**Background**

Pool owners net leaves, petals and insects off the surface by hand, or run a mains pump all day to draw them away. A garden and pool retailer wants a solar robotic pool skimmer: a cordless machine that floats, cruises and collects debris by itself. The maker is a contract moulder of outdoor plastic goods. Its moulds have no unscrewing cores, and assembly is by hand with simple jigs.

**Goals**

- Clear a strip at least 260 mm wide at 10 m/min or more.
- Catch debris down to 0.25 mm, and keep the catch when the machine stops or backs away.
- Hold at least 4 litres, and 1 kg of wet leaves, with the intake still open.
- Turn away from walls, slide along them without scuffing the liner, and free itself from a jammed twig.
- Run 7 hours without sun, and charge while working in full sun.
- Let one person empty it from the pool's edge, afloat and without tools.

**Constraints**

- 20,000 a year; factory cost no more than 130 euros.
- At most 470 mm long, 560 mm wide and 190 mm high, to fit the retailer's carton.
- At most 5 kg dry.
- Rated 11.1 V nominal and 8 W running.
- Electrical parts protected to IP67.
- Chlorinated water and years of direct sun.
- It must also charge from the retailer's existing adapter: 18 V, 1.5 A, with a 5.5 x 2.5 mm barrel plug.

---

**What has to float**

At the brief's limits I must carry 5 kg of machine and 1 kg of leaves, so 6 litres are gone before there is any freeboard. Seven hours at 8 W is 56 Wh. Three cells in series give 11.1 V but only about 29 Wh, so I take six 18650 cells, three in series and two in parallel: 11.1 V x 5.2 Ah = 58 Wh.

A closed tub round the basket would leave the sieved water no way out without a pump. Two side hulls leave the basket's floor, back and sides open to the pool, so forward motion does the pumping. The hulls stand 490 mm apart over their outsides. Each is an inner wall and an outer shell screwed together over closed-cell foam, so a cracked shell doesn't sink it. With the sealed stern box and its wells I estimate 7.9 litres when fully sunk, against 4.5 kg of mass.

One chassis carries hulls, basket, drives and electronics. A deck covers it, and most of the deck's top is a lid with the solar laminate. The laminate measures 377 x 247 mm, or 0.093 m²; at 150 W/m² that is 14 W.

**Getting leaves in, and keeping them**

The basket's mouth is 299 mm wide at a sill 66 mm above the feet; the water lies near 94. A plain mouth would depend on forward speed alone, and floating leaves can ride away on the bow wave. I add a 54 mm paddle wheel. At 78 rpm its tips move at 0.22 m/s, just faster than a cruise of 0.2 m/s, so it draws the surface in.

A motor in the basket would need a wet connector that is parted at every emptying. Instead the sealed gearmotor stays in the port hull, and its 23-tooth pinion drives a 25-tooth gear on the wheel, module 1.25. The wheel lifts out with the basket and drops back into mesh. At the 0.3 N m peak the tooth force is 0.3 / 0.0144 = 21 N, and its lifting part is 21 x tan 20° = 7.6 N. Basket, wheel and flap weigh only 4.4 N, so four posts under the lid stand 0.1 mm above the basket's rim and keep it down. Rated torque gives 6 N at the paddle tips; water against one dipped blade needs about 0.2 N. The rest is for twigs.

The basket is polypropylene, because polypropylene cloth can be heat-welded over its openings. These total about 500 cm², so the 1.7 litres a second that enter over the sill leave at some 35 mm/s before the cloth's own blockage. Behind the sill hangs a float-raised flap. The flow should hold it down under way; at rest it rises 38 degrees and its edge reaches z 97.

**Three shafts below the water**

One propeller with a rudder would need a servo and another sealed shaft, and could not turn on the spot. Two propellers 276 mm apart steer by speed difference, which also serves the cost aim. At 0.2 m/s the dynamic pressure is 20 Pa; on about 0.031 m² of wetted front, with a drag coefficient of 1, the drag is 0.6 N. Two 66 mm propellers at 410 rpm should give 0.4 N each. That takes 15 mN m for the blades and 5 for the seal, against 30 rated, so the motors drive directly without gearboxes. At 50 mN m/A the current is 0.4 A, and the copper loss 0.4² x 5.5 = 0.9 W. Heat-conducting resin leads it to the pod's wet wall.

A magnetic coupling would avoid the rubbing seal, but adds two magnet rotors to each drive. The cost aim decides for a bought 4 x 12 x 6 lip seal on a 4 mm stainless shaft, with a 684 bearing behind it. All three drives share one moulded nose and one motor mount, which saves tools. The motors have no sensors; the controller sees a jam in the drivers' speed pulses and the current, and reverses three times before stopping.

A loop guard under each propeller leaves about 6.5 mm below the blades and stands on the ground. At the bow corners, 35 mm acetal rollers on 5 mm stainless pins project 6.5 mm beyond the deck, so they meet a wall before the hull's side does. Two sealed ultrasonic sensors look ahead.

**Dry box and leads**

Pack and main board lie in the stern box. Its cover squeezes a 2.5 mm silicone cord into a 1.8 mm gap, 28 %, under fourteen screws. The pods squeeze 2 mm cords by 25 %. Their screws end in blind bosses, so none pierces the box's floor. Motor cores rise through the pods and pass rubber bungs, which keep a leaking pod apart from the box. The six other leads that leave the box end in sealed M8 plugs on the cover, so the deck comes off with the box shut. Leads to the bow lie in clips; those to the deck's stern and the lid lie in loops long enough to lift them. The adapter's socket sits in a threaded neck under a screw cap with an O-ring.

**Opening it afloat**

A button in the bow slope frees the lid's hook at 3.4 N plus the hook's friction. Two sprung plungers then raise the bow edge 19 mm for the fingers. At their stops they push 5.2 N together; the 0.65 kg lid needs 6.4 N x 157.5 / 252.5 = 4.0 N there. Gooseneck arms swing the lid to 100 degrees, where it leans on stops.

Open, the lid's mass moves about 190 mm aft, a moment of 1.2 N m. A strip of foam behind the box helps to bear that. I estimate 11 degrees bow up, or 13 with the basket out, and water 8 mm below the top of the box cover.

**Moulds and assembly**

Thermoformed shells would need trimming and carry no screw bosses. At 20,000 a year injection moulds pay. The large outside parts are ASA for the sun, mostly with 2.5 mm walls and 1 degree of draft; the deck's doorways for button, catch and hinge arms, where mould halves shut on each other, lean 3.5 degrees. The box cover and battery strap are shaded, so ABS does. Hinges and catch are glass-filled nylon, propellers glass-filled polypropylene, gears and sliding parts acetal. Without unscrewing cores, the M18 x 2 neck is threaded on a lathe and its cap tapped in a jig.

Rollers go into the chassis first. The hulls are built on the bench, the port one with its intake drive, and screwed on; then follow pods, propellers, battery, board and cover. Lid button, plungers and basket go in next. The finished deck is plugged in, lowered and held by ten screws from below. A thruster is replaced as a whole, but deck and box cover must come off to unplug it, and then its propeller and four screws.

**Against the brief**

- Strip width: met, 299 mm against at least 260. Speed: 12 m/min estimated, to be tested.
- Sieving: the cloth has 0.2 mm openings. Gaps of up to 0.3 mm round the flap's pins would let 0.25 mm debris out, so a patch of the cloth is welded over each pin's hole from outside. It lies on a short boss, clear of the pin when the flap shifts sideways. Round the wheel's journals the gap is 0.18 mm at most where they are thickest. The sieving, and whether flap and wheel turn freely, are to be tested. Keeping the catch at rest or going astern: missed for fine matter, since the flap leaves 1 to 3 mm at each end and over 1 mm along its hinge. Cloth gussets, welded to flap and basket, must close these gaps; their cut and slack have to be worked out for the flap's 38 degrees, and whether the float still lifts the flap, and the slack cloth keeps clear of the paddles, is to be tested. For leaves it isn't shown either: the float lifts with only about 0.16 N, and whether that raises the flap under a catch lying on it has to be worked out.
- Volume: 5.5 litres to the rim, less 0.7 for the wheel, leaves 4.8 against the 4 asked, but about 0.7 of that lies under the lowered flap; how much of it fills before leaves block the mouth is to be tested.
- Payload: to be tested. A kilogram of dead weight would bring the water to about z 115 at the mouth, whose roof is at 114. Wet leaves weigh far less in water. Half a kilogram of dead weight already drowns the flap's edge. The draught with a kilogram of wet leaves, partly heaped above the water, has to be worked out before release; if it drowns edge or mouth, the hulls need more volume.
- Walls and jams: to be tested. The stern quarters have no rollers; if they scuff the liner, they need them too.
- Running time: 5.2 Ah / 0.6 A = 8.7 h with a new pack, and 0.6 A x 11.1 V = 6.7 W. Both lie within the brief's 7 h and 8 W, but the current is an estimate, to be tested. A pack worn to 80 % gives only 6.9 h, a miss, so it must be renewed before then. Full sun leaves about 7 W for charging, before losses; charging at work, and the pack's temperature meanwhile, are to be tested.
- Emptying afloat: no tools needed; trim to be tested.
- Size: met, 420 x 503 mm, and 165 mm high over the cap or about 170 over its tether, within 470 x 560 x 190.
- Mass: about 4.5 kg estimated, to be weighed.
- Voltage and adapter plug: met, 3 x 3.7 = 11.1 V and a 5.5 x 2.5 mm socket; the adapter's 18 V lie above the full pack's 12.6 V. IP67: to be tested.
- Sun and chlorine: to be tested. Acetal gears and journals wear in chlorinated water and count as spares; the lid's springs are wound from 316 stainless, since 304 pits sooner in chlorinated water.
- Cost: not costed; parts, moulds and assembly have to be priced against the 130 euros before release. The shared drive parts, the missing rudder and the lip seals serve it.

Keeping fingers from the propellers is missed: the guards are open from astern, so a finger can reach a blade. At peak torque the tip pushes 0.06 / 0.033 = 1.8 N. A screwed-on grille must close each guard astern and ahead, too fine for a child's finger to reach the blades; the thrust it costs has to be tested. The spacing of its bars has to be worked out, and ahead also a shape that clears the pod and the box's wells and still lets the thruster out. The model that follows has neither these grilles nor the flap's gussets, and must not be released without them. There is no separate stop button; the power key does that.

design.py (build123d, millimetres) builds the pieces and their assembly, and ends with product, the parts list, where each made piece names the folder of its shop programs. Its other words: bodies: what moves as one, the first standing still; joins: how the copies of a body hold; joints: a tree, each at 0 in the pose drawn; after: joints that move first; holds_by: the pair that keeps a setting, or hand, or load; stops: copies that meet at the end of a range; couples: gears, screws, belts and cables; followers: pushed along until they touch; springs: their two ends; cables: drawn only; order: each copy with the way it comes from, and how far; show: about six seconds of the product at work; comes_out: pulls right out; yearly: how many are made in a year; spec: the ratings, loads, sizes and flows of such a product; drives: what moves each axis; tools: tool points with their payload. Part 1 of 3:

FILE: design.py
"""Solar catamaran pool skimmer. X points to the bow, Y to port; guards and feet stand on z = 0."""
import functools
import math

from build123d import *


WALL, DRAFT, RIB_DRAFT, LEAST_DRAFT = 2.5, 1, 0.6, 0.53
SHUT_DRAFT = 3.5  # on the edges of openings, where the mould's halves shut on each other
INSIDE_R, ROOT_R = WALL / 2, 0.6  # inside corners between walls, and the roots of ribs and bosses
PILOT, CLEAR, BOSS = 2.3, 3.3, 6.4  # for ST2.9 thread-forming screws
SIDES = (1, -1)  # port, starboard

# Deck
STERN, BOW, BEAM, CORNER = -200, 208, 245, 100
SEAM, SEAM_GAP, TOP, RIM_CORNER = 120, 0.5, 162, 80
STERN_FLANK, SIDE_FLANK, BOW_FLANK = (40, 8, 123), (20, 54, 120), (49, 20, 121)  # run to the rim, radius, height at which it starts
TONGUE, TONGUE_H = 1.3, 2.5  # tongue and rebate in the seam
WELL_X, WELL_Y, WELL_R, LEDGE = 150.5, 215.5, 71, 151
HATCH_AFT, HATCH_FORE, HATCH_Y, HATCH_R = -82.5, 132, 167, 8  # basket opening under the lid
DECK_SCREWS = [(-187, s * y, 121) for s in SIDES for y in (45, 125)] + [(x, s * y, 134) for s in SIDES for x, y in ((-77, 177), (66, 177), (143, 60))]
SENSOR_X, SENSOR_Y, SENSOR_Z, NICHE_W, NICHE_FLOOR = 184, 85, 135, 28, 123.5
SENSOR_D, SENSOR_L, GROMMET_HOLE, GROMMET_T, GROMMET_D, GROMMET_GRIP = 12.2, 20, 16, 2, 21, 0.35  # the soft grommet is squeezed by the grip a side

# Key panel, measured across and up the stern slope
PANEL_Z, PANEL_L, PANEL_W, PANEL_DEEP, OVERLAY_T = 147, 139, 32, 0.7, 0.1
LIGHT_PITCH, LIGHT_V, KEY_V = 9.3, -9.5, -1
KEY_L, KEY_W = 24, 12  # the free span of the film over the key
LIGHT_D = 3  # the smallest hole of a steel-rule die
LIGHTS = [(k * LIGHT_PITCH, LIGHT_V) for k in range(-2, 3)]
KEY_BOARD_L, KEY_BOARD_W, KEY_BOARD_V, THIN_BOARD, GUIDE_T = 56, 20, -1.8, 1, 2.1  # the key stands 0.15 under the film
KEY_PLUG_V, DAM_AFT, DAM_FORE, DAM_Y, DAM_LOW = -5.5, -182, -166.5, 10.5, 129  # the key board's plug, and the dam that holds its resin

# Charging port
PORT_X, PORT_Y, POCKET_W, POCKET_FORE, POCKET_FLOOR = -178, -95, 36, -163.5, 133
NECK_FOOT, NECK_SHOULDER, NECK_RING = 23, 142.4, 2
NECK_D, NECK_PITCH, NECK_RUNOUT, NECK_TOP = 18, 2, 2.5, 155.5  # M18 x 2
CAP_D, CAP_SKIRT, CAP_H, CAP_HEAD, CAP_TOP, CAP_FLUTES, CAP_TAB, CAP_ANGLE = 31, 23.5, 21, 3.5, 165, 22, 19, 180
NECK_BORE, NECK_CUP, NECK_SPIGOT, LEAD = 12, 17, 20, 2.4
LUG_X, LUG_Y, LUG_Z, LUG_R, LUG_T, LUG_EYE = -179, -133, 148, 12.5, 3.4, (-180, 149.5)

# Lid
LID_X, LID_Y, LID_R, LID_TOP, LID_RIM, LID_WALL = 141, 206, 62, 160.5, 17, 2.2
SOLAR_TOP, SOLAR_T, RIBBON_L, RIBBON_W, RIBBON_Y = 158.8, 2.5, 220, 1.2, (-130, -58, 58, 130)
LENS_L, LENS_W, LENS_H = 125, 22, 2.5
WINDOW_L, WINDOW_W, STRIP_L, STRIP_W, CHANNEL_FLOOR = 117, 14, 104, 10, 153.3
SOLAR_PADS = [(-41, s * 3) for s in SIDES]  # on the light strip
HINGE_X, HINGE_Y, HINGE_Z, HINGE_PIN, HINGE_PRESS, KNUCKLE, LID_SWING = -157.5, 135, 154, 3, 0.06, 3.4, 100
ARM_T, ARM_IN, ARM_OUT, ARM_SEAT, ARM_SCREWS, ARM_SLOT = 4.8, 21, 30, 145, (-122, -112), 12.4
BLOCK_X, BLOCK_SPAN, BLOCK_SEAT, BLOCK_T, FORK = -169, 14, 141, 4, 12
CATCH_SCREWS, CATCH_SEAT, CATCH_T, CATCH_W = (112, 121), 145, 4, 12
CATCH_TIP, CATCH_LEG, CATCH_EDGE, CATCH_LOW = 132, 134.5, 133, 127  # a square hook
BUTTON_AFT, BUTTON_FORE, BUTTON_W, BUTTON_TOP, BUTTON_TRAVEL, BUTTON_POST, BUTTON_SPRING = 130.5, 188, 24, 137, 3.5, 161, 10
LIFTERS, LIFTER_D, LIFTER_LOW, LIFTER_RISE, LIFTER_PEG, LIFTER_SPRING = [(95, s * 178) for s in SIDES], 10, 121, 16, 14, 6.5  # they raise the freed lid to the fingers
GRIP_W, GRIP_H = 70, 4.5  # finger notch under the bow edge
KEEPERS_X, KEEPER_GAP = (-60, 100), 0.1  # posts that keep the basket down against the gears' push
LID_BAY, LID_LAND = 56, 8  # pitch of the ribs under the laminate, and the land that is left between the windows
STRIP_DAMS = (-100, -88)

# Chassis
BAND_SIDE, BAND_LOW, BAND_BOW, TUNNEL, EAR_AFT = 107, 91, 114, 183.8, 154
BAND_SEAMS, SEAM_W = (-55, 161), 0.5  # fine upright seams in the band
ROLLER_X, ROLLER_Y, ROLLER_Z, ROLLER_D, ROLLER_T, ROLLER_HUB, ROLLER_PIN, ROLLER_PIN_L = 197.5, 234, 105.5, 35, 7, 7.6, 5, 26
EAR_R, SLOT_X, SLOT_Y, SLOT_LOW, SLOT_HIGH = 15, 170, 212, 95, 117
FLOOR, UNDER = BAND_LOW + WALL, SEAM - WALL
TRAY_FORE, OPEN_AFT, OPEN_FORE, OPEN_Y = -84.5, -72.5, 128.5, 155  # the opening holds the basket to 0.5 fore and aft
BOX_AFT, BOX_FORE, BOX_Y, BOX_R, BOX_RIM, RIM_W, COVER_Z, CORD = -174.7, -99.3, 166.7, 9, 117.2, 2.7, 119, 2.5  # middle line of the box's wall
BOX_X = (BOX_AFT + BOX_FORE) / 2
COVER_EDGE, COVER_LUG, COVER_PITCH, COVER_LIP, COVER_RIB = 6.6, 14, 64, 11, 8
COVER_ROWS = [(k - 2.5) * COVER_PITCH for k in range(6)]
COVER_SCREWS = [(x, y) for x in (BOX_AFT - COVER_EDGE, BOX_FORE + COVER_EDGE) for y in COVER_ROWS] + [(BOX_X, s * (BOX_Y + COVER_EDGE)) for s in SIDES]
OUTLET_X, OUTLET_Y, OUTLET_PITCH, VENT = -152, 113, 19.5, (-137, 0)
OUTLET_D, OUTLET_FLANGE, OUTLET_TAIL, PLUG_D, PLUG_IN, PLUG_H, PLUG_L = 10, 3, 12, 8, 6, 12.5, 22  # M8 circular connectors in M10 x 0.75 bodies
OUTLETS = {name: (OUTLET_X + k * OUTLET_PITCH, s * OUTLET_Y) for s, names in zip(SIDES, (("keys", "intake", "port sensor"), ("charge", "lid", "starboard sensor")))
           for k, name in enumerate(names)}
SUMP_Y, PACK_L, PACK_T, CELL_PITCH, PAD_Z, PAD_T, PACK_Z, STRAP_Y = 58.4, 68, 18.8, 18.4, 78.5, 2, 79.9, 66
CELLS = [CELL_PITCH * (k - 2.5) for k in range(6)]
KEEL_X, KEEL_Z, KEEL_SLOPE, WING_AFT, WING_IN, WING_OUT = -122, 40, 35, -156, 72.5, 106.5  # the box's three wells
BOARD_L, BOARD_W, BOARD_Z, BOARD_T = 68, 150, 106, 1.6
BOARD_HOLES = [(a * 30, b * 70.5) for a in SIDES for b in SIDES]
SOCKETS = {"keys": (-14, 1), "intake": (-1, 1), "port motor": (9, 1), "port sensor": (20, 1),
           "battery": (-21, -1), "charge": (-12, -1), "lid": (-2, -1), "starboard motor": (9, -1), "starboard sensor": (20, -1)}  # along the main board's ends
CLIPS, CLIP_Y, CLIP_PITCH = (-55, 10, 70), 209, 5

# Hulls
HULL_TOP, HULL_LOW, HULL_NOSE, HULL_STEP, HULL_SWEEP = 105, 9, 205, 90.3, 9
HULL_SECTION = ((BEAM, HULL_TOP), (236, 56), (216, HULL_LOW))  # three points of the side's arc
PLATE_IN, PLATE_OUT, PLATE_TOP, SHELL_EDGE, SHELL_FORE, SHELL_LIP = 184.5, 187, 106.5, 191.5, 201.4, 8
PLATE_STERN = ((-189.5, PLATE_TOP), (-184, 70), (-178, 51), (-175.5, 34))
GUARD_AFT, GUARD_FORE, GUARD_IN_TOP, GUARD_IN_LOW, GUARD_R_IN, GUARD_R_OUT, GUARD_T = -175.5, -158, 90, 96, 25, 7, 3.2
GUARD_SCREW = (-166, 83)
FEET, FOOT_L, FOOT_Y, FOOT_LOW = (-95, 150), 20, 203, 0
FLANGE_FROM, PLATE_STEP = -150, -172
STATIONS, HULL_SCREW_Y, SHELF, BRACKET_W = (-125, 66), (193, 225), 105, 10  # two brackets, each with an inner and an outer screw
SHELL_HIGH, SHELL_LOW = 88, 35
SHELL_SCREWS = [(x, z) for x in STATIONS for z in (SHELL_HIGH, SHELL_LOW)] + [(178, 68), (178, SHELL_LOW)]
SPONSON_AFT, SPONSON_FORE, SPONSON_Y, SPONSON_LOW = -68, 54, 162, 12
VANE_AFT, VANE_Y, VANE_LOW, VANE_FOAM = 128.8, 151, 50, 80
FOREFOOT = (124, 48)  # the foam is cut back from this x at the keel to this z at the bow; so the robot lies level, the waterline near z = 94

# Propeller drives
PROP_Y, PROP_Z, PROP_AFT, PROP_D, HUB_D, HUB_L, HUB_RECESS = 138, 43, -177, 66, 23, 24, 9
BLADES, BLADE_MID, BLADE_RISE, BLADE_ROOT, BLADE_TIP, BLADE_T = 3, 13, 18, 6.5, 9, 2.4
PROP_ANGLE, DIMPLE_D, DIMPLE_AT = {1: 58, -1: 188}, 2, (6.3, 0)
NOSE_X, NOSE_D, NOSE_FLANGE, NOSE_SPIGOT, NOSE_L = -151, 35, 3, 29, 16.5
SHAFT, SHAFT_FLAT, SHAFT_TAP, SHAFT_WEB, PROP_SHAFT_OUT, INTAKE_SHAFT_OUT = 4, 3.5, 4.7, 2, 19, 8
SHAFT_FIT = 0.02  # the motors' shafts are 4 f7, so far under size that the bearing slides on
SEAL_D, SEAL_W, BEARING_D, BEARING_W, SEAL_AT, BEARING_AT = 12, 6, 9, 4, 1.2, 7.9  # lip seal 4 x 12 x 6, bearing 684
MOUNT_D, MOUNT_T, MOTOR_HOLES, MOTOR_D, MOTOR_L, GEARMOTOR_D, GEARMOTOR_L = 25.3, 2.5, 17, 27.7, 30, 24.4, 39
GATE_FLAT = 0.5  # on the motor mount's rim
POD_AFT, POD_FORE, POD_FLANGE, POD_FLANGE_T, POD_RESIN = NOSE_X + NOSE_FLANGE, -96, 60, 3.5, 12
GASKET_L, GASKET_W, GASKET_R, GASKET_CORD, GROOVE_W, GROOVE_DEEP = 53, 37, 3, 2, 2.7, 1.5
POD_X, POD_H = (POD_AFT + POD_FORE) / 2, BAND_LOW - PROP_Z
POD_SCREWS = [(x, s * 23.5) for x in (-140, -106) for s in SIDES]
BUNG_HOLE, CORE, BUNG_CORES = 10, 1.2, ((-1.4, -0.8), (1.4, -0.8), (0, 1.6))  # the hole passes the motor's plug

# Basket, intake wheel and flap
BASKET_WALL, BASKET_FLOOR, BASKET_LOW, SILL = 2, 3.5, 15, 66
BASKET_TOP, BASKET_FOOT = (-72, 128, 154), (-42, 124, 150)  # aft, fore, half width
FLANGE_AFT, FLANGE_HALF, HANDLE_X, HANDLE_Y, HANDLE_Z, HANDLE_W = -80.5, 165, 54, 160, 133, 20  # the handle lies between the empty and the full basket's centres of mass
COMB_PITCH, COMB_WEB, SLOT_PITCH, SLOT_W, SLOT_H, SLOT_Z, MESH_T = 30, 3.5, 20, 15, 76, 66, 0.5
WHEEL_X, WHEEL_Z, WHEEL_D, PADDLES, SEGMENT_L, HEXAGON, JOURNAL = 100, 99, 54, 6, 99, 5, 10
MODULE, GEAR_TEETH, PINION_TEETH, GEAR_W, GEAR_Y, BACKLASH = 1.25, 25, 23, 8, 157, 0.3
PINION_Z = WHEEL_Z - MODULE * (GEAR_TEETH + PINION_TEETH) / 2
CROSS_PIN, CROSS_PIN_L, CROSS_PIN_OUT = 1.5, 12, 1.8  # drives the pinion; it lies so far out from the nose
INTAKE_Y, CAN_D, CAN_END, CAN_EARS = 167, 31.5, 229.5, 22
LEAD_Y, MOTOR_LEAD, CUP_D, CUP_FLOOR, CUP_TOP = 225, 3, 8, 84.5, 92  # the resin's cup round the intake motor's lead
FLAP_X, FLAP_Z, FLAP_L, FLAP_HALF, FLAP_T, FLAP_R, FLAP_LEG, FLAP_SWING = 118.5, 45, 84, 148.2, 1.6, 3.5, 14, 38
FLAP_PIN, FLAP_PIN_L, FLAP_PRESS = 3, 12, 0.08
FLOAT_AT, FLOAT_L, FLOAT_W, FLOAT_T, FLOAT_GRIP = 58, 280, 10, 6, 0.4  # the flap's float

# Charging socket, a sealed 5.5 x 2.5 barrel jack as sold, fitted from behind its panel
JACK_PIN = 2.45  # centre pin
JACK_MOUTH = 5.8  # opening for the plug
JACK_BODY, JACK_LEN = 11, 12  # diameter and length behind the panel
JACK_NECK, JACK_FLATS, JACK_NECK_L = 8, 7.2, 5.5  # the neck's thread, across its two flats, its length
JACK_DEEP = 9.5  # depth that the plug enters
JACK_PANEL = 2  # panel thickness as drawn
JACK_NUT, JACK_NUT_H = 11, 2  # nut: across flats, height
JACK_TAGS = [[0, 0], [0, -3.5], [0, 3.5]]  # solder tags, as [x, y]: centre pin, sleeve, switch
JACK_TAG = [2.2, 0.4, 4.5]  # tag: width, thickness, length
SOCKET_SEAT = NECK_TOP - JACK_PANEL

UP = (Align.CENTER, Align.CENTER, Align.MIN)
DOWN = (Align.CENTER, Align.CENTER, Align.MAX)


def sin(angle):
    return math.sin(math.radians(angle))


def cos(angle):
    return math.cos(math.radians(angle))


def tan(angle):
    return math.tan(math.radians(angle))


def relief(depth):
    """The least draft over a depth: threads and seats taper by it, so that their cores come free."""
    return depth * tan(LEAST_DRAFT)


def polar(radius, angle):
    return radius * cos(angle), radius * sin(angle)


def facing(point, way, x_dir=None):
    """A place whose z points that way."""
    return Plane(origin=point, x_dir=x_dir or ((0, 1, 0) if way[0] else (1, 0, 0)), z_dir=way).location


def outline(corners, plane=Plane.XY):
    """A sketch through corners (u, v), or (u, v, radius) where they are round."""
    if sum(a[0] * b[1] - a[1] * b[0] for a, b in zip(corners, [*corners[1:], corners[0]])) < 0:
        corners = corners[::-1]
    with BuildSketch(plane) as sketch:
        Polygon(*[c[:2] for c in corners], align=None)
        for corner in corners:
            if len(corner) > 2:
                fillet(sketch.vertices().sort_by_distance((*corner[:2], 0))[0], corner[2])
    return sketch.sketch


def both_sides(corners):
    return [*corners, *[(c[0], -c[1], *c[2:]) for c in corners[::-1]]]


def oblong(u0, u1, v0, v1, radius, plane=Plane.XY):
    with BuildSketch(plane) as sketch:
        with Locations(((u0 + u1) / 2, (v0 + v1) / 2)):
            if radius > 0:
                RectangleRounded(abs(u1 - u0), abs(v1 - v0), radius)
            else:
                Rectangle(abs(u1 - u0), abs(v1 - v0))
    return sketch.sketch


def slot(length, width, plane=Plane.XY):
    with BuildSketch(plane) as sketch:
        SlotOverall(length, width)
    return sketch.sketch


def level(z):
    """The largest level face at that height."""
    return faces().filter_by(Plane.XY).filter_by_position(Axis.Z, z - 0.01, z + 0.01).sort_by(SortBy.AREA)[-1]


def drawn(sketch, start, end, draft=DRAFT, mode=Mode.ADD, plane=Plane.XY, at=((0, 0),), root=0, tip=0):
    """A pad or pocket that has the sketch's size at start, and narrows by the draft on its way to end; one at each shift.
    root: the radius with which it runs into the wall that it stands on; tip: the radius of the edges at its end."""
    with BuildPart() as feature:
        extrude(sketch, amount=abs(end - start), taper=draft)
        if tip:
            fillet(feature.faces().sort_by(Axis.Z)[-1].edges(), tip)
        if root:
            foot = sketch.bounding_box()
            with Locations(foot.center()):
                Box(foot.size.X + 4 * root, foot.size.Y + 4 * root, 1, align=DOWN)
            fillet(level(0).inner_wires()[0].edges(), root)
            with Locations(foot.center()):
                Box(foot.size.X + 4 * root, foot.size.Y + 4 * root, 1, align=DOWN, mode=Mode.SUBTRACT)
        if end < start:
            mirror(about=Plane.XY, mode=Mode.REPLACE)
    with Locations(*[Pos(*shift) * plane.offset(start).location for shift in at]):
        add(feature.part, mode=mode)


def pad(u0, u1, v0, v1, radius, start, end, draft=DRAFT, mode=Mode.ADD, plane=Plane.XY, at=((0, 0),), root=0, tip=0):
    drawn(oblong(u0, u1, v0, v1, radius), start, end, draft, mode, plane, at, root, tip)


def abeam(y, x=0):
    return [(x, side * y) for side in SIDES]


def turned(profile, places=((0, 0, 0),), mode=Mode.ADD):
    """A round feature from its half section (radius, height), at each of the places."""
    with BuildPart() as feature:
        revolve(outline(profile, Plane.XZ), Axis.Z)
    with Locations(*places):
        add(feature.part, mode=mode)


def post(d, start, end, places, draft=DRAFT, mode=Mode.ADD, root=0):
    """A round boss or hole that is d across at end, and widens by the draft toward start; root: the radius there."""
    r, sunk = d / 2 + abs(end - start) * tan(draft), start + math.copysign(0.2, start - end)
    foot = [(0, sunk), (r + root, sunk), (r + root, start), (r, start, root)] if root else [(0, start), (r, start)]
    turned([*foot, (d / 2, end), (0, end)], places, mode)


def pin(d, start, end, places=((0, 0, 0),)):
    post(d, start, end, places, 0)


def hole(d, start, end, places=((0, 0, 0),)):
    post(d, start, end, places, 0, Mode.SUBTRACT)


def pilots(places, depth, d=PILOT, mode=Mode.ADD):
    """Core pins for thread-forming screws, with a lead-in; each place's z points out of the boss."""
    turned([(0, 0), (d / 2 + 0.35, 0), (d / 2 + relief(depth / 2), -0.5), (d / 2 - relief(depth / 2), -depth), (0, -depth)], places, mode)


def hexagon(across, start, end, draft=0, mode=Mode.ADD, at=((0, 0, 0),)):
    """It is so far across its flats at start, and widens by the draft toward end."""
    with BuildPart() as feature:
        with BuildSketch() as section:
            RegularPolygon(across / 2 + abs(end - start) * tan(draft), 6, major_radius=False)
        drawn(section.sketch, end, start, draft)
    with Locations(*at):
        add(feature.part, mode=mode)


def below(point):
    return facing(point, (0, 0, -1))


# ---------------------------------------------------------------- deck

def inset(z, flank, wall=0):
    """How far the deck's face lies inside the seam at height z: upright, then round, then straight up to the rim."""
    run, radius, knee = flank
    back, rise, high = radius - run + (TOP - SEAM) * tan(DRAFT), TOP - knee, max(z - knee, 0)
    turn = math.degrees(math.atan2(rise, back) - math.acos(radius / math.hypot(rise, back)))
    r = radius - wall
    reach = math.sqrt(r * r - high * high) if high <= r * sin(turn) else (r - high * sin(turn)) / cos(turn)
    return radius - reach + (z - SEAM) * tan(DRAFT)


SLOPE = math.degrees(math.atan2(TOP - PANEL_Z, STERN_FLANK[0] - inset(PANEL_Z, STERN_FLANK)))
PANEL = Plane(origin=(STERN + inset(PANEL_Z, STERN_FLANK), 0, PANEL_Z), x_dir=(0, -1, 0), z_dir=(-sin(SLOPE), 0, cos(SLOPE)))
KEY_FLOOR = -PANEL_DEEP - GUIDE_T - THIN_BOARD


@functools.cache
def deck_body(wall=0):
    """The deck's skin, or the body that lies so far inside it."""
    def section(z):
        corners, half = [], BEAM - inset(z, SIDE_FLANK, wall)
        for end, way, flank in ((STERN, 1, STERN_FLANK), (BOW, -1, BOW_FLANK)):
            eased = 1 - max(1 - inset(z, flank) / flank[0], 0) ** 1.5
            corners.append((end + way * inset(z, flank, wall), half, CORNER - wall - (CORNER - RIM_CORNER) * eased))
        return outline(both_sides(corners), Plane.XY.offset(z)).wire()

    knee, shoulder = STERN_FLANK[2], STERN_FLANK[2] + 0.75 * (STERN_FLANK[1] - wall)
    foot, turn, slope = (Solid.make_loft([section(low + (high - low) * k / steps) for k in range(steps + 1)])
                         for low, high, steps in ((SEAM + SEAM_GAP - wall, knee, 1), (knee, shoulder, 3), (shoulder, TOP - wall, 5)))
    return foot.fuse(turn, slope, glue=True)


def lid_well(wall=0, mode=Mode.ADD):
    pad(-WELL_X - wall, WELL_X + wall, -WELL_Y - wall, WELL_Y + wall, WELL_R + wall, TOP, LEDGE - wall, mode=mode, tip=INSIDE_R + wall)


def hatch(wall=0, low=SEAM + SEAM_GAP, mode=Mode.ADD):
    pad(HATCH_AFT - wall, HATCH_FORE + wall, -HATCH_Y - wall, HATCH_Y + wall, HATCH_R + wall, LEDGE, low, mode=mode)


def port_pocket(wall=0, mode=Mode.ADD):
    pad(STERN - 10, POCKET_FORE + wall, PORT_Y - POCKET_W / 2 - wall, PORT_Y + POCKET_W / 2 + wall, 2 + wall, TOP, POCKET_FLOOR - wall, mode=mode, tip=0 if wall else INSIDE_R)


NICHES = [*abeam(SENSOR_Y), (0, 0)]  # for the sensors and the lid's button


def niches(wall=0):
    pad(SENSOR_X + 0.3 - min(wall, GROMMET_T), BOW + 10, -NICHE_W / 2 - wall, NICHE_W / 2 + wall, 2 + wall, LEDGE, NICHE_FLOOR - wall, RIB_DRAFT, at=NICHES, tip=0 if wall else INSIDE_R)


def key_pocket(wall=0):
    """The pocket of the key board: its floor is parallel to the slope, its walls stand along the pull."""
    u, low, high = KEY_BOARD_L / 2 + 0.4 + wall, KEY_BOARD_V - KEY_BOARD_W / 2 - 0.2 - wall, KEY_BOARD_V + KEY_BOARD_W / 2 + 0.4 + wall
    low -= (GUIDE_T + THIN_BOARD) * tan(SLOPE)
    floor, mouth = (Plane(origin=PANEL.offset(KEY_FLOOR).origin + (0, 0, rise), x_dir=PANEL.x_dir, z_dir=PANEL.z_dir) for rise in (-wall / cos(SLOPE), 7))
    loft([oblong(-u, u, low, high, 1.5 + wall, floor), oblong(-u - 0.2, u + 0.2, low - 0.25, high + 0.25, 1.7 + wall, mouth)], ruled=True)


def opening(x0, x1, half, low, top, at=((0, 0),)):
    """An opening that has this size at its top, and widens toward the core."""
    grow = (top - low) * tan(SHUT_DRAFT)
    pad(x0 - grow, x1 + grow, -half - grow, half + grow, 0, low, top, SHUT_DRAFT, at=at)


def arm_slots():
    opening(-WELL_X - WALL - 1, ARM_SCREWS[1] + 6.3, ARM_SLOT / 2 - 0.2, LEDGE - WALL - 0.5, TOP - WALL - 0.3, abeam(HINGE_Y))


def latch_ways():
    """Two doorways guide the lid's button and keep it down; the catch comes in through the ledge."""
    half, top = BUTTON_W / 2 + 0.1, BUTTON_TOP + 0.2
    opening(HATCH_FORE - 2, HATCH_FORE + WALL + 1, half, SEAM, top)
    opening(SENSOR_X - 4, BUTTON_FORE - (top - NICHE_FLOOR) * tan(SHUT_DRAFT), half, SEAM, top)
    opening(HATCH_FORE - 1, LID_X - 0.2, CATCH_W / 2 + 1, BUTTON_TOP, LEDGE)


def dam_room(top=TOP, low=DAM_LOW, mode=Mode.ADD):
    pad(DAM_AFT, DAM_FORE, -DAM_Y, DAM_Y, 2, low, top, RIB_DRAFT, mode)


def seam_line(less, start, end, draft=0, mode=Mode.ADD):
    pad(STERN + less, BOW - less, -BEAM + less, BEAM - less, CORNER - less, start, end, draft, mode)


SENSORS = [facing((SENSOR_X, s * SENSOR_Y, SENSOR_Z), (1, 0, 0)) for s in SIDES]
BLOCK_SCREWS = [(BLOCK_X, s * HINGE_Y + k * BLOCK_SPAN, BLOCK_SEAT) for s in SIDES for k in SIDES]
LIFTER_FLANGE = 1.5
SLEEVE_LOW = LIFTER_LOW + LIFTER_FLANGE + LIFTER_RISE  # where a lifter's flange stops


def deck_openings():
    """All that the core forms through the deck's wall"""
    bore = LIFTER_D / 2 + 0.2
    latch_ways()
    arm_slots()
    loft([Pos(0, 0, -drop) * oblong(-9 - grow, 9 + grow, KEY_PLUG_V - 3.2 - grow, KEY_PLUG_V + 7.5 + grow, 2 + grow, PANEL.offset(KEY_FLOOR + 0.3))
          for drop, grow in ((0, 0), (4, 0.35))], ruled=True)  # for the key board's plug
    pad(-LID_X - 3, -104, -6, 6, 3, LEDGE - WALL - 1, LEDGE, 0)  # for the lid's lead
    pin(4, LEDGE - WALL - 1, LEDGE, abeam(LID_Y - 6))  # drains
    turned([(0, SLEEVE_LOW), (bore + 0.6, SLEEVE_LOW), (bore + relief(LEDGE - SLEEVE_LOW), SLEEVE_LOW + 0.6), (bore, LEDGE), (0, LEDGE)], LIFTERS)
    pin(NECK_SPIGOT + 0.1, POCKET_FLOOR - WALL - 1, POCKET_FLOOR, [(PORT_X, PORT_Y)])


def make_deck():
    with BuildPart() as room:
        add(deck_body(WALL))
        seam_line(TONGUE - 0.1, SEAM, SEAM + TONGUE_H + 0.2, DRAFT)  # rebate for the chassis' tongue
        lid_well(WALL, Mode.SUBTRACT)
        hatch(WALL, mode=Mode.SUBTRACT)
        fillet([*level(TOP - WALL).edges(), *level(LEDGE - WALL).inner_wires()[0].edges()], INSIDE_R)
        port_pocket(WALL, Mode.SUBTRACT)
        fillet(room.edges(Select.NEW), INSIDE_R)
        with BuildPart(mode=Mode.SUBTRACT):
            niches(WALL)
        fillet(room.edges(Select.NEW).filter_by(lambda edge: edge.center().Z > SEAM + TONGUE_H + 0.3), INSIDE_R)
        with BuildPart(mode=Mode.SUBTRACT):
            key_pocket(2)
            post(BOSS, 22, 0, DECK_SCREWS + BLOCK_SCREWS)
        fillet(room.edges(Select.NEW), ROOT_R)
        post(LIFTER_D + 4.5, LEDGE, SLEEVE_LOW, LIFTERS, mode=Mode.SUBTRACT)
        with BuildPart(mode=Mode.SUBTRACT):  # the dam round the key board's plug
            pad(DAM_AFT - 2, DAM_FORE + 2, -DAM_Y - 2, DAM_Y + 2, 4, TOP, DAM_LOW, RIB_DRAFT)
            dam_room(mode=Mode.SUBTRACT)
    with BuildPart() as lug:
        aft, fore, foot = LUG_X - LUG_R, LUG_X + LUG_R, POCKET_FLOOR - 3
        with BuildSketch(Plane.XZ.offset(-LUG_Y)):
            with BuildLine():
                ThreePointArc((aft, LUG_Z + 0.2), (LUG_X, LUG_Z + LUG_R), (fore, LUG_Z + 0.2))
                Polyline((fore, LUG_Z + 0.2), (fore, foot), (aft - 0.3, foot), (aft, LUG_Z + 0.2))
            make_face()
        extrude(amount=LUG_T, both=True)
        pad(STERN, -WELL_X, LUG_Y - LUG_T / 2 - 0.3, LUG_Y + LUG_T / 2 + 0.3, 0, foot, TOP, mode=Mode.INTERSECT)
        hole(4, -LUG_T, LUG_T, [facing((LUG_EYE[0], LUG_Y, LUG_EYE[1]), (0, 1, 0))])
    with BuildPart() as deck:
        add(deck_body())
        add(lug.part)
        with BuildPart(mode=Mode.SUBTRACT):
            lid_well()
            hatch(low=SEAM)
            port_pocket()
            niches()
            extrude(slot(PANEL_L + 2, PANEL_W + 2, PANEL.offset(-PANEL_DEEP)), amount=3, dir=(0, 0, 1))
            key_pocket()
        add(room.part, mode=Mode.SUBTRACT)
        with BuildPart(mode=Mode.SUBTRACT):
            deck_openings()
            pin(GROMMET_HOLE, -4, 2, SENSORS)
            pilots([below(p) for p in DECK_SCREWS if p[0] > HATCH_AFT], 14)
            pilots([below(p) for p in DECK_SCREWS if p[0] < HATCH_AFT], 12.5)
            pilots([below(p) for p in BLOCK_SCREWS], 10)
    return deck.part


def make_overlay():
    """The coloured layer of the key panel, laminated onto the closed film, which shuts its five windows."""
    with BuildPart() as overlay:
        with BuildSketch():
            SlotOverall(PANEL_L, PANEL_W)
            with Locations(*LIGHTS):
                Circle(LIGHT_D / 2, mode=Mode.SUBTRACT)
        extrude(amount=OVERLAY_T)
    return overlay.part


def make_key_film():
    """The key panel's seal: clear, without any hole, and bonded to the deck all round"""
    with BuildPart() as film:
        extrude(slot(PANEL_L, PANEL_W), amount=OVERLAY_T)
    return film.part


def make_light_guide():
    """A milky spacer between key board and film, which spreads the lights, with a slot for the key."""
    u, low, high = KEY_BOARD_L / 2, KEY_BOARD_V - KEY_BOARD_W / 2, KEY_BOARD_V + KEY_BOARD_W / 2
    with BuildPart() as guide:
        pad(-u, u, low, high, 2, 0, GUIDE_T, 0)
        pad(-u + 1.2, u - 1.2, low + 1.2, high - 1.2, 1, 0, GUIDE_T / 2, 0, Mode.SUBTRACT)
        with BuildSketch():
            with Locations((0, KEY_V)):
                SlotOverall(KEY_L, KEY_W)
        extrude(amount=GUIDE_T, mode=Mode.SUBTRACT)
    return guide.part


def make_key_board():
    with BuildPart() as board:
        with BuildSketch():
            RectangleRounded(KEY_BOARD_L, KEY_BOARD_W, 2)
        extrude(amount=THIN_BOARD)
    return board.part


def make_grommet():
    """Pushed in from outside until its barb springs out behind the wall; z = 0 is the flange's seat"""
    r, bore, behind = GROMMET_HOLE / 2, SENSOR_D / 2 - GROMMET_GRIP, -GROMMET_T - 0.1
    with BuildPart() as grommet:
        turned([(bore + 0.5, 2), (GROMMET_D / 2, 2, 0.8), (GROMMET_D / 2, 0), (r + GROMMET_GRIP, 0), (r + GROMMET_GRIP, behind), (r + 0.8, behind - 0.3), (r - 0.4, -5), (bore, -5), (bore, 1.5)])
    return grommet.part


def neck_room(low, mode=Mode.ADD):
    """The bore under the charging socket's panel, which is also the cup for its resin."""
    step = NECK_SHOULDER - 4
    turned([(0, low), (NECK_CUP / 2 + relief(step - low), low), (NECK_CUP / 2, step), (NECK_BORE / 2 + relief(SOCKET_SEAT - step), step + 2), (NECK_BORE / 2, SOCKET_SEAT), (0, SOCKET_SEAT)], mode=mode)


def make_port_neck():
    """The charging socket's housing, bonded into the pocket's floor. The moulds have no unscrewing cores, so neck and cap are threaded afterwards"""
    low, spigot, foot, r = POCKET_FLOOR - WALL, NECK_SPIGOT / 2, NECK_FOOT / 2, NECK_D / 2
    with BuildPart() as neck:
        turned([(0, low), (spigot - 0.3, low), (spigot, low + 0.3), (spigot, POCKET_FLOOR), (foot + 0.15, POCKET_FLOOR), (foot, NECK_SHOULDER),
                (r + 0.02, NECK_SHOULDER), (r - 0.11, NECK_TOP - 1), (r - 1.4, NECK_TOP), (0, NECK_TOP)])
        neck_room(low, Mode.SUBTRACT)
        with BuildSketch(Plane.XY.offset(SOCKET_SEAT)):  # two flats keep the socket from turning, while a spanner takes its nut on top
            Circle(JACK_NECK / 2 + 0.1)
            Rectangle(2 * JACK_NECK, JACK_FLATS + 0.2, mode=Mode.INTERSECT)
        extrude(amount=JACK_PANEL, mode=Mode.SUBTRACT)
    return neck.part


CAP_TAPPED = -CAP_HEAD - 1.6 * NECK_PITCH


def make_port_cap():
    """A screw cap, whose skirt squeezes the O-ring by a fifth; its top lies on z = 0, its tab points along x."""
    r, bore, core = CAP_D / 2, NECK_D / 2, (NECK_D - NECK_PITCH) / 2
    with BuildPart() as cap:
        with BuildSketch():
            Circle(r)
            with PolarLocations(r + 0.9, CAP_FLUTES):
                Circle(1.7, mode=Mode.SUBTRACT)
            add(outline([(0, -r + 1), (r * 0.5, -r * 0.87), (CAP_TAB + 7, -4.5, 5.5), (CAP_TAB + 7, 4.5, 5.5), (r * 0.5, r * 0.87), (0, r - 1)]))
            with Locations((CAP_TAB, 0)):
                Circle(1.6, mode=Mode.SUBTRACT)
        extrude(amount=-CAP_HEAD)
        post(CAP_SKIRT, -CAP_HEAD, -CAP_H, [(0, 0)], RIB_DRAFT)
        turned([(0, 0), (r - 3, 0), (r - 8, -1.6, 6), (0, -1.6)], mode=Mode.SUBTRACT)  # dished top
        turned([(0, -CAP_HEAD), (core - 0.1, -CAP_HEAD), (core - 0.05, CAP_TAPPED), (bore, CAP_TAPPED), (bore, 0.4 - CAP_H), (bore + 0.4, -CAP_H), (0, -CAP_H)], mode=Mode.SUBTRACT)
    return cap.part


# ---------------------------------------------------------------- lid

SOLAR_X, SOLAR_Y, SOLAR_R, SOLAR_SEAT = LID_X - LID_RIM, LID_Y - LID_RIM, LID_R - LID_RIM, SOLAR_TOP - SOLAR_T
ARM_BOSSES = [(x, s * HINGE_Y, ARM_SEAT) for s in SIDES for x in ARM_SCREWS]
CATCH_BOSSES = [(x, 0, CATCH_SEAT) for x in CATCH_SCREWS]


def solar_recess(wall=0, mode=Mode.ADD):
    pad(-SOLAR_X - wall - 0.2, SOLAR_X + wall + 0.2, -SOLAR_Y - wall - 0.2, SOLAR_Y + wall + 0.2, SOLAR_R + wall, LID_TOP, SOLAR_SEAT - wall, 2, mode)


def finger_notch(mode=Mode.ADD):
    pad(LID_X - 5, LID_X + 2, -GRIP_W / 2, GRIP_W / 2, 0, LEDGE - 1, LEDGE + GRIP_H, 10, mode)


def strip_channel(wall=0, mode=Mode.ADD):
    pad(-SOLAR_X + 2 - wall, WINDOW_L / 2 + wall, -WINDOW_W / 2 - wall, WINDOW_W / 2 + wall, 3 + wall, SOLAR_SEAT, CHANNEL_FLOOR - wall, mode=mode)


def make_lid():
    with BuildPart() as room:
        pad(-LID_X + LID_WALL, LID_X - LID_WALL, -LID_Y + LID_WALL, LID_Y - LID_WALL, LID_R - LID_WALL, LEDGE, LID_TOP - LID_WALL, 2)
        fillet(room.edges().group_by(Axis.Z)[-1], 1.2)
        with BuildPart(mode=Mode.SUBTRACT):
            solar_recess(LID_WALL)
            strip_channel(2)
            post(BOSS, SOLAR_SEAT - ARM_SEAT - 1, 0, ARM_BOSSES + CATCH_BOSSES)
            pad(1.5 * LID_BAY, CATCH_SCREWS[1], -0.8, 0.8, 0, SOLAR_SEAT - 1, CATCH_SEAT + 2, RIB_DRAFT)
            with BuildSketch(Plane.XY.offset(SOLAR_SEAT - LID_WALL)):  # ribs keep the cells from flexing
                with GridLocations(1, LID_BAY, 1, 6):
                    Rectangle(2 * SOLAR_X - 8, 1.4)
                with GridLocations(LID_BAY, 1, 4, 1):
                    Rectangle(1.4, 2 * SOLAR_Y - 8)
            extrude(amount=LEDGE + 0.4 + LID_WALL - SOLAR_SEAT)
    with BuildPart() as lid:
        pad(-LID_X, LID_X, -LID_Y, LID_Y, LID_R, LEDGE, LID_TOP, 2)
        fillet(lid.edges().group_by(Axis.Z)[-1], 3.4)
        post(BOSS, SOLAR_SEAT - ARM_SEAT - 1, 0, ARM_BOSSES + CATCH_BOSSES)
        pad(1.5 * LID_BAY, CATCH_SCREWS[1], -0.8, 0.8, 0, SOLAR_SEAT - 1, CATCH_SEAT + 2, RIB_DRAFT)
        solar_recess(mode=Mode.SUBTRACT)
        fillet(lid.faces().sort_by(Axis.Z)[-1].inner_wires()[0].edges(), 1.2)
        add(room.part, mode=Mode.SUBTRACT)
        for u, v in ((7, 1), (1, 4)):  # four cross-ribbed posts over the basket's flange
            pad(-u, u, -v, v, 0, SOLAR_SEAT - 1, SEAM + WALL + KEEPER_GAP, RIB_DRAFT, at=[p for x in KEEPERS_X for p in abeam(HANDLE_Y, x)])
        with BuildPart(mode=Mode.SUBTRACT):
            strip_channel()
            for x in STRIP_DAMS:  # two dams, notched for the lead, hold the resin between them
                pad(x - 0.7, x + 0.7, -WINDOW_W, WINDOW_W, 0, CHANNEL_FLOOR, SOLAR_SEAT, 0, Mode.SUBTRACT)
                pad(x - 1, x + 1, -LEAD / 2, LEAD / 2, 0, CHANNEL_FLOOR + 0.3, SOLAR_SEAT, 0)
            finger_notch()
            with BuildSketch(Plane.XY.offset(SOLAR_SEAT)):  # windows under the laminate lighten the lid
                bay = LID_BAY - LID_LAND
                with Locations(*[(i * LID_BAY, s * j * LID_BAY) for s in SIDES for i in (-1, 0, 1) for j in (1, 2)]):
                    RectangleRounded(bay, bay, 4)
                with Locations(*[(k * (1.5 * LID_BAY + LID_LAND / 2 + 14), s * LID_BAY) for s in SIDES for k in SIDES]):
                    RectangleRounded(28, bay, 4)
                with Locations(*[(i * LID_BAY, s * (2.5 * LID_BAY + LID_LAND / 2 + 18)) for s in SIDES for i in (0, 1)]):
                    RectangleRounded(bay, 36, 4)
            extrude(amount=-LID_WALL)
            pad(-SOLAR_X + 4, -103, -3, 3, 2, LEDGE, CHANNEL_FLOOR + 0.5, 0)  # for the lead
            pilots([below(p) for p in ARM_BOSSES + CATCH_BOSSES], 9.6)
    return lid.part


def make_laminate():
    with BuildPart() as laminate:
        with BuildSketch():
            RectangleRounded(2 * SOLAR_X - 0.8, 2 * SOLAR_Y - 0.8, SOLAR_R - 0.4)
            SlotOverall(WINDOW_L, WINDOW_W, mode=Mode.SUBTRACT)
        extrude(amount=SOLAR_T)
    return laminate.part


def make_ribbon():
    with BuildPart() as ribbon:
        Box(RIBBON_L, RIBBON_W, 0.2, align=UP)
    return ribbon.part


def make_lens():
    with BuildPart() as lens:
        with BuildSketch():
            SlotOverall(LENS_L, LENS_W)
        extrude(amount=LENS_H)
        fillet(lens.edges().group_by(Axis.Z)[-1], 1.5)
        with BuildSketch():  # spigot in the laminate's window
            SlotOverall(WINDOW_L - 0.4, WINDOW_W - 0.4)
            SlotOverall(WINDOW_L - 3, WINDOW_W - 3, mode=Mode.SUBTRACT)
        extrude(amount=-SOLAR_T + 0.3)
    return lens.part


def make_light_strip():
    with BuildPart() as strip:
        with BuildSketch():
            RectangleRounded(STRIP_L, STRIP_W, 2)
        extrude(amount=THIN_BOARD)
    return strip.part


ARM_MIDDLE = (ARM_IN + ARM_OUT) / 2
ARM_SPOKE, SPOKE_W, SPOKE_ROOT = -88, 6, 10  # its angle, and its width at the knuckle and at the neck
ARM_STOP = LEDGE - WALL - HINGE_Z  # the ledge's underside, from the hinge


def arm_tail(radius):
    """The point of the arm's tail that lies against the ledge's underside when the lid is open."""
    return polar(radius, math.degrees(math.asin(ARM_STOP / radius)) - LID_SWING)


def make_hinge_arm():
    """A gooseneck about the hinge's axis, with a foot for the lid and two wings that stop it."""
    seat, fore = ARM_SEAT - HINGE_Z, ARM_SCREWS[1] - HINGE_X + 4.5
    with BuildPart() as arm:
        with BuildSketch(Plane.XZ) as side:
            Circle(ARM_OUT)
            Circle(ARM_IN, mode=Mode.SUBTRACT)
            add(outline([(0, seat), (2 * ARM_OUT, seat), (2 * ARM_OUT, -2 * ARM_OUT), polar(2 * ARM_OUT, -122), polar(ARM_IN - 2, -122)]), mode=Mode.INTERSECT)
            Circle(KNUCKLE)
            Polygon((0, -SPOKE_W / 2), (ARM_MIDDLE - 1, SPOKE_W / 2 - SPOKE_ROOT), (ARM_MIDDLE, SPOKE_W / 2), (0, SPOKE_W / 2), rotation=ARM_SPOKE, align=None)
            Circle(HINGE_PIN / 2 + 0.1, mode=Mode.SUBTRACT)
        extrude(side.sketch, amount=ARM_T / 2, both=True)
        for way in SIDES:
            extrude(outline([arm_tail(ARM_IN + 0.6), arm_tail(ARM_OUT - 0.6), polar(ARM_OUT - 0.6, -120), polar(ARM_IN + 0.6, -121)], Plane.XZ), amount=way * (ARM_SLOT / 2 + 4), taper=RIB_DRAFT)
        pad(ARM_IN - 1.5, fore, 0.7 - ARM_SLOT / 2, ARM_SLOT / 2 - 0.7, 2, seat, seat - ARM_T, 0)
        hole(CLEAR, seat - ARM_T, seat, [(x - HINGE_X, 0) for x in ARM_SCREWS])
    return arm.part


def make_hinge_block():
    """A fork under the deck's rim; its origin lies on the hinge's axis."""
    seat, x, inner, outer = BLOCK_SEAT - HINGE_Z, BLOCK_X - HINGE_X, ARM_T / 2 + 0.45, FORK / 2
    with BuildPart() as block:
        with BuildSketch(Plane.XZ) as side:
            Circle(KNUCKLE)
            Polygon((x + 2, seat - BLOCK_T), (KNUCKLE + 0.3, seat - BLOCK_T), (KNUCKLE, 0), polar(KNUCKLE, 161), align=None)
        extrude(side.sketch, amount=outer, both=True)
        pad(x, KNUCKLE + 2, -outer, outer, 0, seat - BLOCK_T, KNUCKLE, RIB_DRAFT, Mode.INTERSECT)
        pad(x - 4, x + 4.5, -BLOCK_SPAN - 4, BLOCK_SPAN + 4, 3, seat - BLOCK_T, seat, 0)
        pad(x - 1, KNUCKLE + 3, -inner - 0.2, inner + 0.2, 0, KNUCKLE + 1, seat, RIB_DRAFT, Mode.SUBTRACT)
        pad(x + 4.5, KNUCKLE + 3, -inner, inner, 0, seat - BLOCK_T, seat, 0, Mode.SUBTRACT)
        hole(CLEAR, seat - BLOCK_T, seat, [(x, k * BLOCK_SPAN) for k in SIDES])
        hole(HINGE_PIN - HINGE_PRESS, -outer, outer, [facing((0, 0, 0), (0, 1, 0))])
    return block.part


def make_catch():
    """A rigid hook under the lid's bow edge; its slope pushes the button aside as the lid shuts."""
    heel, fore, under = CATCH_SCREWS[0] - 4.5, CATCH_LEG + CATCH_T - 0.2, CATCH_SEAT - CATCH_T
    side = [(heel, CATCH_SEAT), (fore, CATCH_SEAT, 4), (fore, CATCH_LOW), (CATCH_LEG + 1, CATCH_LOW), (CATCH_TIP, CATCH_EDGE - 0.8), (CATCH_TIP, CATCH_EDGE),
            (CATCH_LEG, CATCH_EDGE), (CATCH_LEG, under, 1.5), (heel, under)]
    with BuildPart() as catch:
        drawn(outline(side), 0, CATCH_W / 2, LEAST_DRAFT, plane=Plane.XZ)
        mirror(about=Plane.XZ)
        hole(CLEAR, under, CATCH_SEAT, [(at, 0) for at in CATCH_SCREWS])
    return catch.part


BUTTON_END = Plane(origin=(BUTTON_AFT, 0, SEAM), z_dir=(cos(SHUT_DRAFT), 0, -sin(SHUT_DRAFT)))  # the channel's open end leans

def make_lid_button():
    """A channel that slides on the chassis: its bar lies over the catch's hook, and its bow end is the button."""
    half, low, bar, pocket = BUTTON_W / 2, SEAM + 0.05, CATCH_LEG - 0.3, BUTTON_SPRING / 2 + 0.4
    with BuildPart() as button:
        pad(BUTTON_AFT, BUTTON_FORE, -half, half, 1, low, BUTTON_TOP, RIB_DRAFT)
        with BuildPart(mode=Mode.SUBTRACT) as room:
            pad(BUTTON_AFT - 3, BUTTON_FORE - WALL, 2 - half, half - 2, 1.25, low, BUTTON_TOP - 2, RIB_DRAFT, tip=1)
            pad(BUTTON_AFT - 4, bar, -half, half, 0, BUTTON_TOP, CATCH_EDGE + 0.1, RIB_DRAFT, Mode.SUBTRACT)  # the bar
            pad(BUTTON_POST + BUTTON_TRAVEL - 0.15, BUTTON_FORE, -0.9, 0.9, 0, BUTTON_TOP, low, RIB_DRAFT, Mode.SUBTRACT, at=abeam(pocket + 0.8))  # the spring's pocket; its ribs are the stop
            fillet(room.edges(Select.NEW).filter_by(lambda edge: edge.center().Z > SEAM + 1 and edge.length > 2), 0.5)
            pad(BUTTON_POST + BUTTON_TRAVEL + 1, BUTTON_FORE, -0.9, 0.9, 0, BUTTON_TOP, SEAM + 2 * pocket, RIB_DRAFT, Mode.SUBTRACT)
            extrude(outline([(bar, BUTTON_TOP - 2.1), (bar + 10, BUTTON_TOP - 2.1), (bar + 10, BUTTON_TOP), (bar - 1.4, BUTTON_TOP)], Plane.XZ), amount=CATCH_W / 2 + 1.5, both=True)  # window with a lead-in
        split(bisect_by=BUTTON_END)
    return button.part


LIFTER_L = SOLAR_SEAT - LID_WALL - LIFTER_LOW


def make_lid_lifter():
    """A hollow plunger over its spring; z = 0 is the underside of its flange."""
    r, bore = LIFTER_D / 2, LIFTER_SPRING / 2 + 0.15
    with BuildPart() as lifter:
        turned([(bore + relief(LIFTER_L), 0), (r + 1.7, 0), (r + 1.7, LIFTER_FLANGE), (r + 0.1, LIFTER_FLANGE), (r + 0.1 - relief(LIFTER_L), LIFTER_L, 2), (0, LIFTER_L), (0, LIFTER_L - 2), (bore, LIFTER_L - 2)])
    return lifter.part


BUTTON_SPRING_L, LIFTER_SPRING_L = BUTTON_FORE - WALL - BUTTON_POST, LIFTER_LOW + LIFTER_L - 2 - SEAM  # as fitted
BUTTON_WIRE, BUTTON_COILS, BUTTON_FREE = 0.7, 7, 30  # 2 N at rest, 3.4 N pushed
LIFTER_WIRE, LIFTER_COILS, LIFTER_FREE = 0.5, 20, 69  # each 4.7 N under the shut lid and 2.6 N at its stop; the lid weighs 4 N there


def make_button_spring():
    return make_ring(BUTTON_SPRING - 2 * BUTTON_WIRE, BUTTON_SPRING, BUTTON_SPRING_L)


def make_lifter_spring():
    return make_ring(LIFTER_SPRING - 2 * LIFTER_WIRE, LIFTER_SPRING, LIFTER_SPRING_L)


# ---------------------------------------------------------------- chassis and box

def tray(wall=0, mode=Mode.ADD):
    """The stern tray, from above; with wall, the same grown into its walls."""
    with BuildSketch() as plan:
        add(oblong(STERN + WALL - wall, BOW, -BEAM + WALL - wall, BEAM - WALL + wall, CORNER - WALL + wall))
        add(oblong(2 * STERN, TRAY_FORE - WALL + 0.5 + wall, -TUNNEL + WALL - 0.5 - wall, TUNNEL - WALL + 0.5 + wall, 3 + wall), mode=Mode.INTERSECT)
        fillet(plan.vertices().filter_by(lambda corner: corner.X < STERN + CORNER and abs(corner.Y) > TUNNEL - WALL), 2 + wall)
    drawn(plan.sketch, SEAM, FLOOR - wall, mode=mode, tip=INSIDE_R + wall)


def sump(wall=0, mode=Mode.ADD):
    """The battery's cradle, with 0.4 of room all round, and a well on each side; their air carries the stern"""
    half, less, run = PACK_L / 2 + 0.6 + wall, WALL - wall, 70
    knee = KEEL_X + less * tan(KEEL_SLOPE / 2), KEEL_Z + less
    with BuildPart() as wells:
        pad(BOX_X - half, BOX_X + half, less - SUMP_Y, SUMP_Y - less, 0, FLOOR, knee[1])
        for side in SIDES:
            pad(WING_AFT + less, BOX_X + half, side * (WING_IN + less), side * (WING_OUT - less), 0, FLOOR, knee[1])
        extrude(outline([knee, (knee[0] - run, knee[1] + run * tan(KEEL_SLOPE)), (knee[0] - run, knee[1])], Plane.XZ), amount=BEAM, both=True, mode=Mode.SUBTRACT)
        fillet(wells.edges().filter_by(lambda edge: edge.center().Z < BAND_LOW), INSIDE_R + wall)
        if not wall:  # a rib under each cell
            pad(-PACK_L, PACK_L, -1.2, 1.2, 0, KEEL_Z, PAD_Z, RIB_DRAFT, Mode.SUBTRACT, at=[(BOX_X, y) for y in CELLS])
            flanks = wells.faces().filter_by(lambda face: abs(face.normal_at().Y) > 0.9 and abs(face.center().Y) < CELLS[-1] + 2)
            fillet(flanks.edges().filter_by(lambda edge: edge.center().Z < PAD_Z - 0.1), ROOT_R)
    add(wells.part, mode=mode)


def box_line(grow, start, end, draft=0, mode=Mode.ADD, **radii):
    pad(BOX_AFT - grow, BOX_FORE + grow, -BOX_Y - grow, BOX_Y + grow, BOX_R + grow, start, end, draft, mode, **radii)


def roller_slots():
    pad(-50, 50, SLOT_LOW - 0.5, SLOT_HIGH + 0.5, 2, BOW + 12, SLOT_X, RIB_DRAFT, plane=Plane.YZ, at=abeam(SLOT_Y + 50), tip=INSIDE_R)


POD_BOLTS = [(x, s * PROP_Y + y, BAND_LOW) for s in SIDES for x, y in POD_SCREWS]
BOARD_BOSSES = [(BOX_X + x, y, BOARD_Z) for x, y in BOARD_HOLES]
STRAP_BOSSES = [(BOX_X, s * STRAP_Y, PACK_Z + PACK_T) for s in SIDES]
HULL_BOSSES = [(x, s * y, UNDER) for s in SIDES for x in STATIONS for y in HULL_SCREW_Y]
GUARD_BOSSES = [(GUARD_SCREW[0], s * GUARD_SCREW[1], BAND_LOW) for s in SIDES]
ROLLERS = [(ROLLER_X, s * ROLLER_Y) for s in SIDES]


def make_chassis():
    ear, (pod_aft, pod_y), (pod_fore, _) = 1.22 * EAR_R, POD_SCREWS[0], POD_SCREWS[-1]
    wells = {BAND_LOW: [p for p in DECK_SCREWS if p[0] < TRAY_FORE], UNDER: [p for p in DECK_SCREWS if p[0] > TRAY_FORE]}
    covers = [(x, y, COVER_Z) for x, y in COVER_SCREWS]
    with BuildSketch() as room:  # hollow from below, but for the tray and the rollers' housings
        add(outline(both_sides([(STERN + WALL, BEAM - WALL, CORNER - WALL), (SLOT_X - WALL, BEAM - WALL, 2), (SLOT_X - WALL, SLOT_Y - WALL, 3), (BOW - WALL, SLOT_Y - WALL, 2)])))
        add(oblong(2 * STERN, TRAY_FORE, -TUNNEL, TUNNEL, 5), mode=Mode.SUBTRACT)
        fillet(room.vertices().group_by(Axis.X)[0], 2)
    with BuildPart() as chassis:
        drawn(outline(both_sides([(STERN, BEAM, CORNER), (SLOT_X + 5, BEAM, 60), (ROLLER_X + ear, ROLLER_Y + ear, EAR_R), (BOW, SLOT_Y - 6, 60)])), SEAM, BAND_LOW)
        for x in BAND_SEAMS:
            for side in SIDES:
                extrude(outline([(x, side * (BEAM - SEAM_W / 2)), (x + SEAM_W, side * (BEAM + SEAM_W / 2)), (x - SEAM_W, side * (BEAM + SEAM_W / 2))], Plane.XY.offset(SEAM)),
                        amount=SEAM - BAND_LOW + 1, dir=(0, -side * sin(DRAFT), -cos(DRAFT)), mode=Mode.SUBTRACT)
        with BuildPart(mode=Mode.SUBTRACT):
            drawn(room.sketch, BAND_LOW, UNDER, tip=INSIDE_R)
            drawn(outline([(2 * STERN, BAND_LOW - 5), (EAR_AFT + 0.4, BAND_LOW - 5), (EAR_AFT, BAND_SIDE, 2.5), (2 * STERN, BAND_SIDE)]), -BEAM - 1, -TUNNEL - 0.2, 0, plane=Plane.XZ)  # the hulls' places
            mirror(about=Plane.XZ)
            roller_slots()
            pad(SLOT_X, BOW + 10, -PLATE_OUT - 1, PLATE_OUT + 1, 0, BAND_LOW, BAND_BOW)  # mouth
            tray()
            with BuildSketch(Plane.XY.offset(SEAM)):  # basket opening, with a notch for the gear and one for the journal
                add(outline(both_sides([(OPEN_AFT, OPEN_Y, 6), (OPEN_FORE, OPEN_Y, 1)])))
                add(oblong(WHEEL_X - 18, WHEEL_X + 18, -GEAR_Y - GEAR_W - 1.5, GEAR_Y + GEAR_W + 1.5, 2))
                add(oblong(WHEEL_X - 14, WHEEL_X + 12, LEAD_Y - 6, LEAD_Y + 6, 4))  # passes the intake motor's plug
            extrude(amount=-WALL)
        sump(WALL)
        fillet([edge for wire in level(BAND_LOW).inner_wires() for edge in wire.edges()], INSIDE_R)
        with BuildPart():  # the sealed box
            box_line(RIM_W / 2 + (BOX_RIM - FLOOR) * tan(RIB_DRAFT), FLOOR, BOX_RIM, RIB_DRAFT, root=INSIDE_R)
            box_line(-RIM_W / 2, BOX_RIM, FLOOR, RIB_DRAFT, Mode.SUBTRACT, tip=INSIDE_R)
            post(BOSS, FLOOR - COVER_Z, 0, covers, RIB_DRAFT)
            pad(-3, 3, -1, 1, 0, FLOOR, BOX_RIM - 2.5, RIB_DRAFT, at=[(x + math.copysign(3.8, BOX_X - x), y) for x, y in COVER_SCREWS if x != BOX_X])
            pad(-1, 1, -3, 3, 0, FLOOR, BOX_RIM - 2.5, RIB_DRAFT, at=abeam(BOX_Y + COVER_EDGE - 3.8, BOX_X))
            post(BOSS, WALL, 13, POD_BOLTS)  # blind: no screw passes the floor
            pad(pod_aft, BOX_FORE, -1, 1, 0, FLOOR, FLOOR + 6, RIB_DRAFT, at=abeam(PROP_Y - pod_y) + abeam(PROP_Y + pod_y), root=ROOT_R)  # ribs keep the floor flat on the pods' gaskets
            for side in SIDES:
                pad(-1, 1, side * (PROP_Y - pod_y), side * BOX_Y, 0, FLOOR, FLOOR + 6, RIB_DRAFT, at=[(pod_aft, 0), (pod_fore, 0)], root=ROOT_R)
                pad(-2, 2, side * (PROP_Y + pod_y), side * BOX_Y, 0, FLOOR, BAND_LOW + 12.5, RIB_DRAFT, at=[(pod_aft, 0), (pod_fore, 0)])
        with BuildPart():  # on top
            seam_line(TONGUE + 0.1, SEAM, SEAM + TONGUE_H)
            seam_line(WALL, SEAM, SEAM + TONGUE_H, mode=Mode.SUBTRACT)
            pad(SENSOR_X, BOW, -NICHE_W / 2 - 4, NICHE_W / 2 + 4, 0, SEAM, SEAM + TONGUE_H, 0, Mode.SUBTRACT, at=NICHES)
            post(BOSS, FLOOR - BOARD_Z, 0, BOARD_BOSSES, root=ROOT_R)
            turned([(0, BAND_LOW - 3), (BOSS / 2 - 0.4, BAND_LOW - 3), (BOSS / 2 + 0.1, FLOOR - 1), (BOSS / 2, PACK_Z + PACK_T), (0, PACK_Z + PACK_T)], abeam(STRAP_Y, BOX_X))
            for base, tops in wells.items():  # screw wells up to the deck's bosses
                post(11, base - tops[0][2] + WALL, 0, tops, root=ROOT_R)
            pad(-4, 4, -0.75, 0.75, 0, SEAM, SEAM + 3, 0, at=[p for x in CLIPS for k in (-1, 0, 1) for p in abeam(CLIP_Y + k * CLIP_PITCH, x)])  # clips for the leads to the bow
            pad(BUTTON_POST - WALL, BUTTON_POST, 2.3 - BUTTON_W / 2, BUTTON_W / 2 - 2.3, 0, SEAM, SEAM + BUTTON_SPRING + 1, RIB_DRAFT)  # seat of the button's spring, and the button's stop
            pad(BUTTON_POST - 10, BUTTON_POST - 1, -0.9, 0.9, 0, SEAM, SEAM + BUTTON_SPRING, RIB_DRAFT, at=abeam(5))
            post(4, SEAM, SEAM + LIFTER_PEG, LIFTERS, RIB_DRAFT)  # pegs in the lifters' springs
        with BuildPart():  # below
            pad(OPEN_FORE + 2, OPEN_FORE + 3.8, 2 - VANE_Y, VANE_Y - 2, 0, UNDER, BAND_BOW, RIB_DRAFT, root=ROOT_R)
            pad(OPEN_FORE + 3, BOW - 2, -0.9, 0.9, 0, UNDER, BAND_BOW + 0.5, RIB_DRAFT, at=abeam(30) + abeam(120), root=ROOT_R)
            pad(-0.9, 0.9, -28, 28, 0, UNDER, BAND_SIDE + 1, RIB_DRAFT, at=[p for x in STATIONS for k in SIDES for p in abeam(PLATE_OUT + 28.5, x + k * BRACKET_W / 2)], root=ROOT_R)  # they lead the brackets' loads into the band
            seam_line(WALL - 0.5, SEAM, BAND_SIDE, mode=Mode.INTERSECT)
        post(BOSS, WALL, 12, GUARD_BOSSES, root=ROOT_R)
        sump(mode=Mode.SUBTRACT)
        with BuildPart(mode=Mode.SUBTRACT):  # holes
            for base, tops in wells.items():
                deep = base - tops[0][2]
                turned([(0, deep), (3.5 - (deep + WALL) * tan(DRAFT), deep), (3.5, -WALL), (CLEAR / 2, -WALL), (CLEAR / 2, 0), (0, 0)], tops)
            pilots(covers + BOARD_BOSSES, 11)
            post(3.2, BAND_LOW - COVER_Z, -13, covers, RIB_DRAFT)  # cored from below
            pilots(STRAP_BOSSES, 8.5)
            pilots([below(p) for p in GUARD_BOSSES + POD_BOLTS], 10.2)
            pin(CLEAR, 0, WALL, HULL_BOSSES)
            pin(CLEAR, BAND_LOW, FLOOR, abeam(TUNNEL - 9, BOX_X + 20))  # they drain the tray
            pin(BUNG_HOLE, BAND_LOW, FLOOR, abeam(PROP_Y, POD_X))
            pin(ROLLER_PIN - 0.08, BAND_LOW, SEAM, ROLLERS)
    return chassis.part
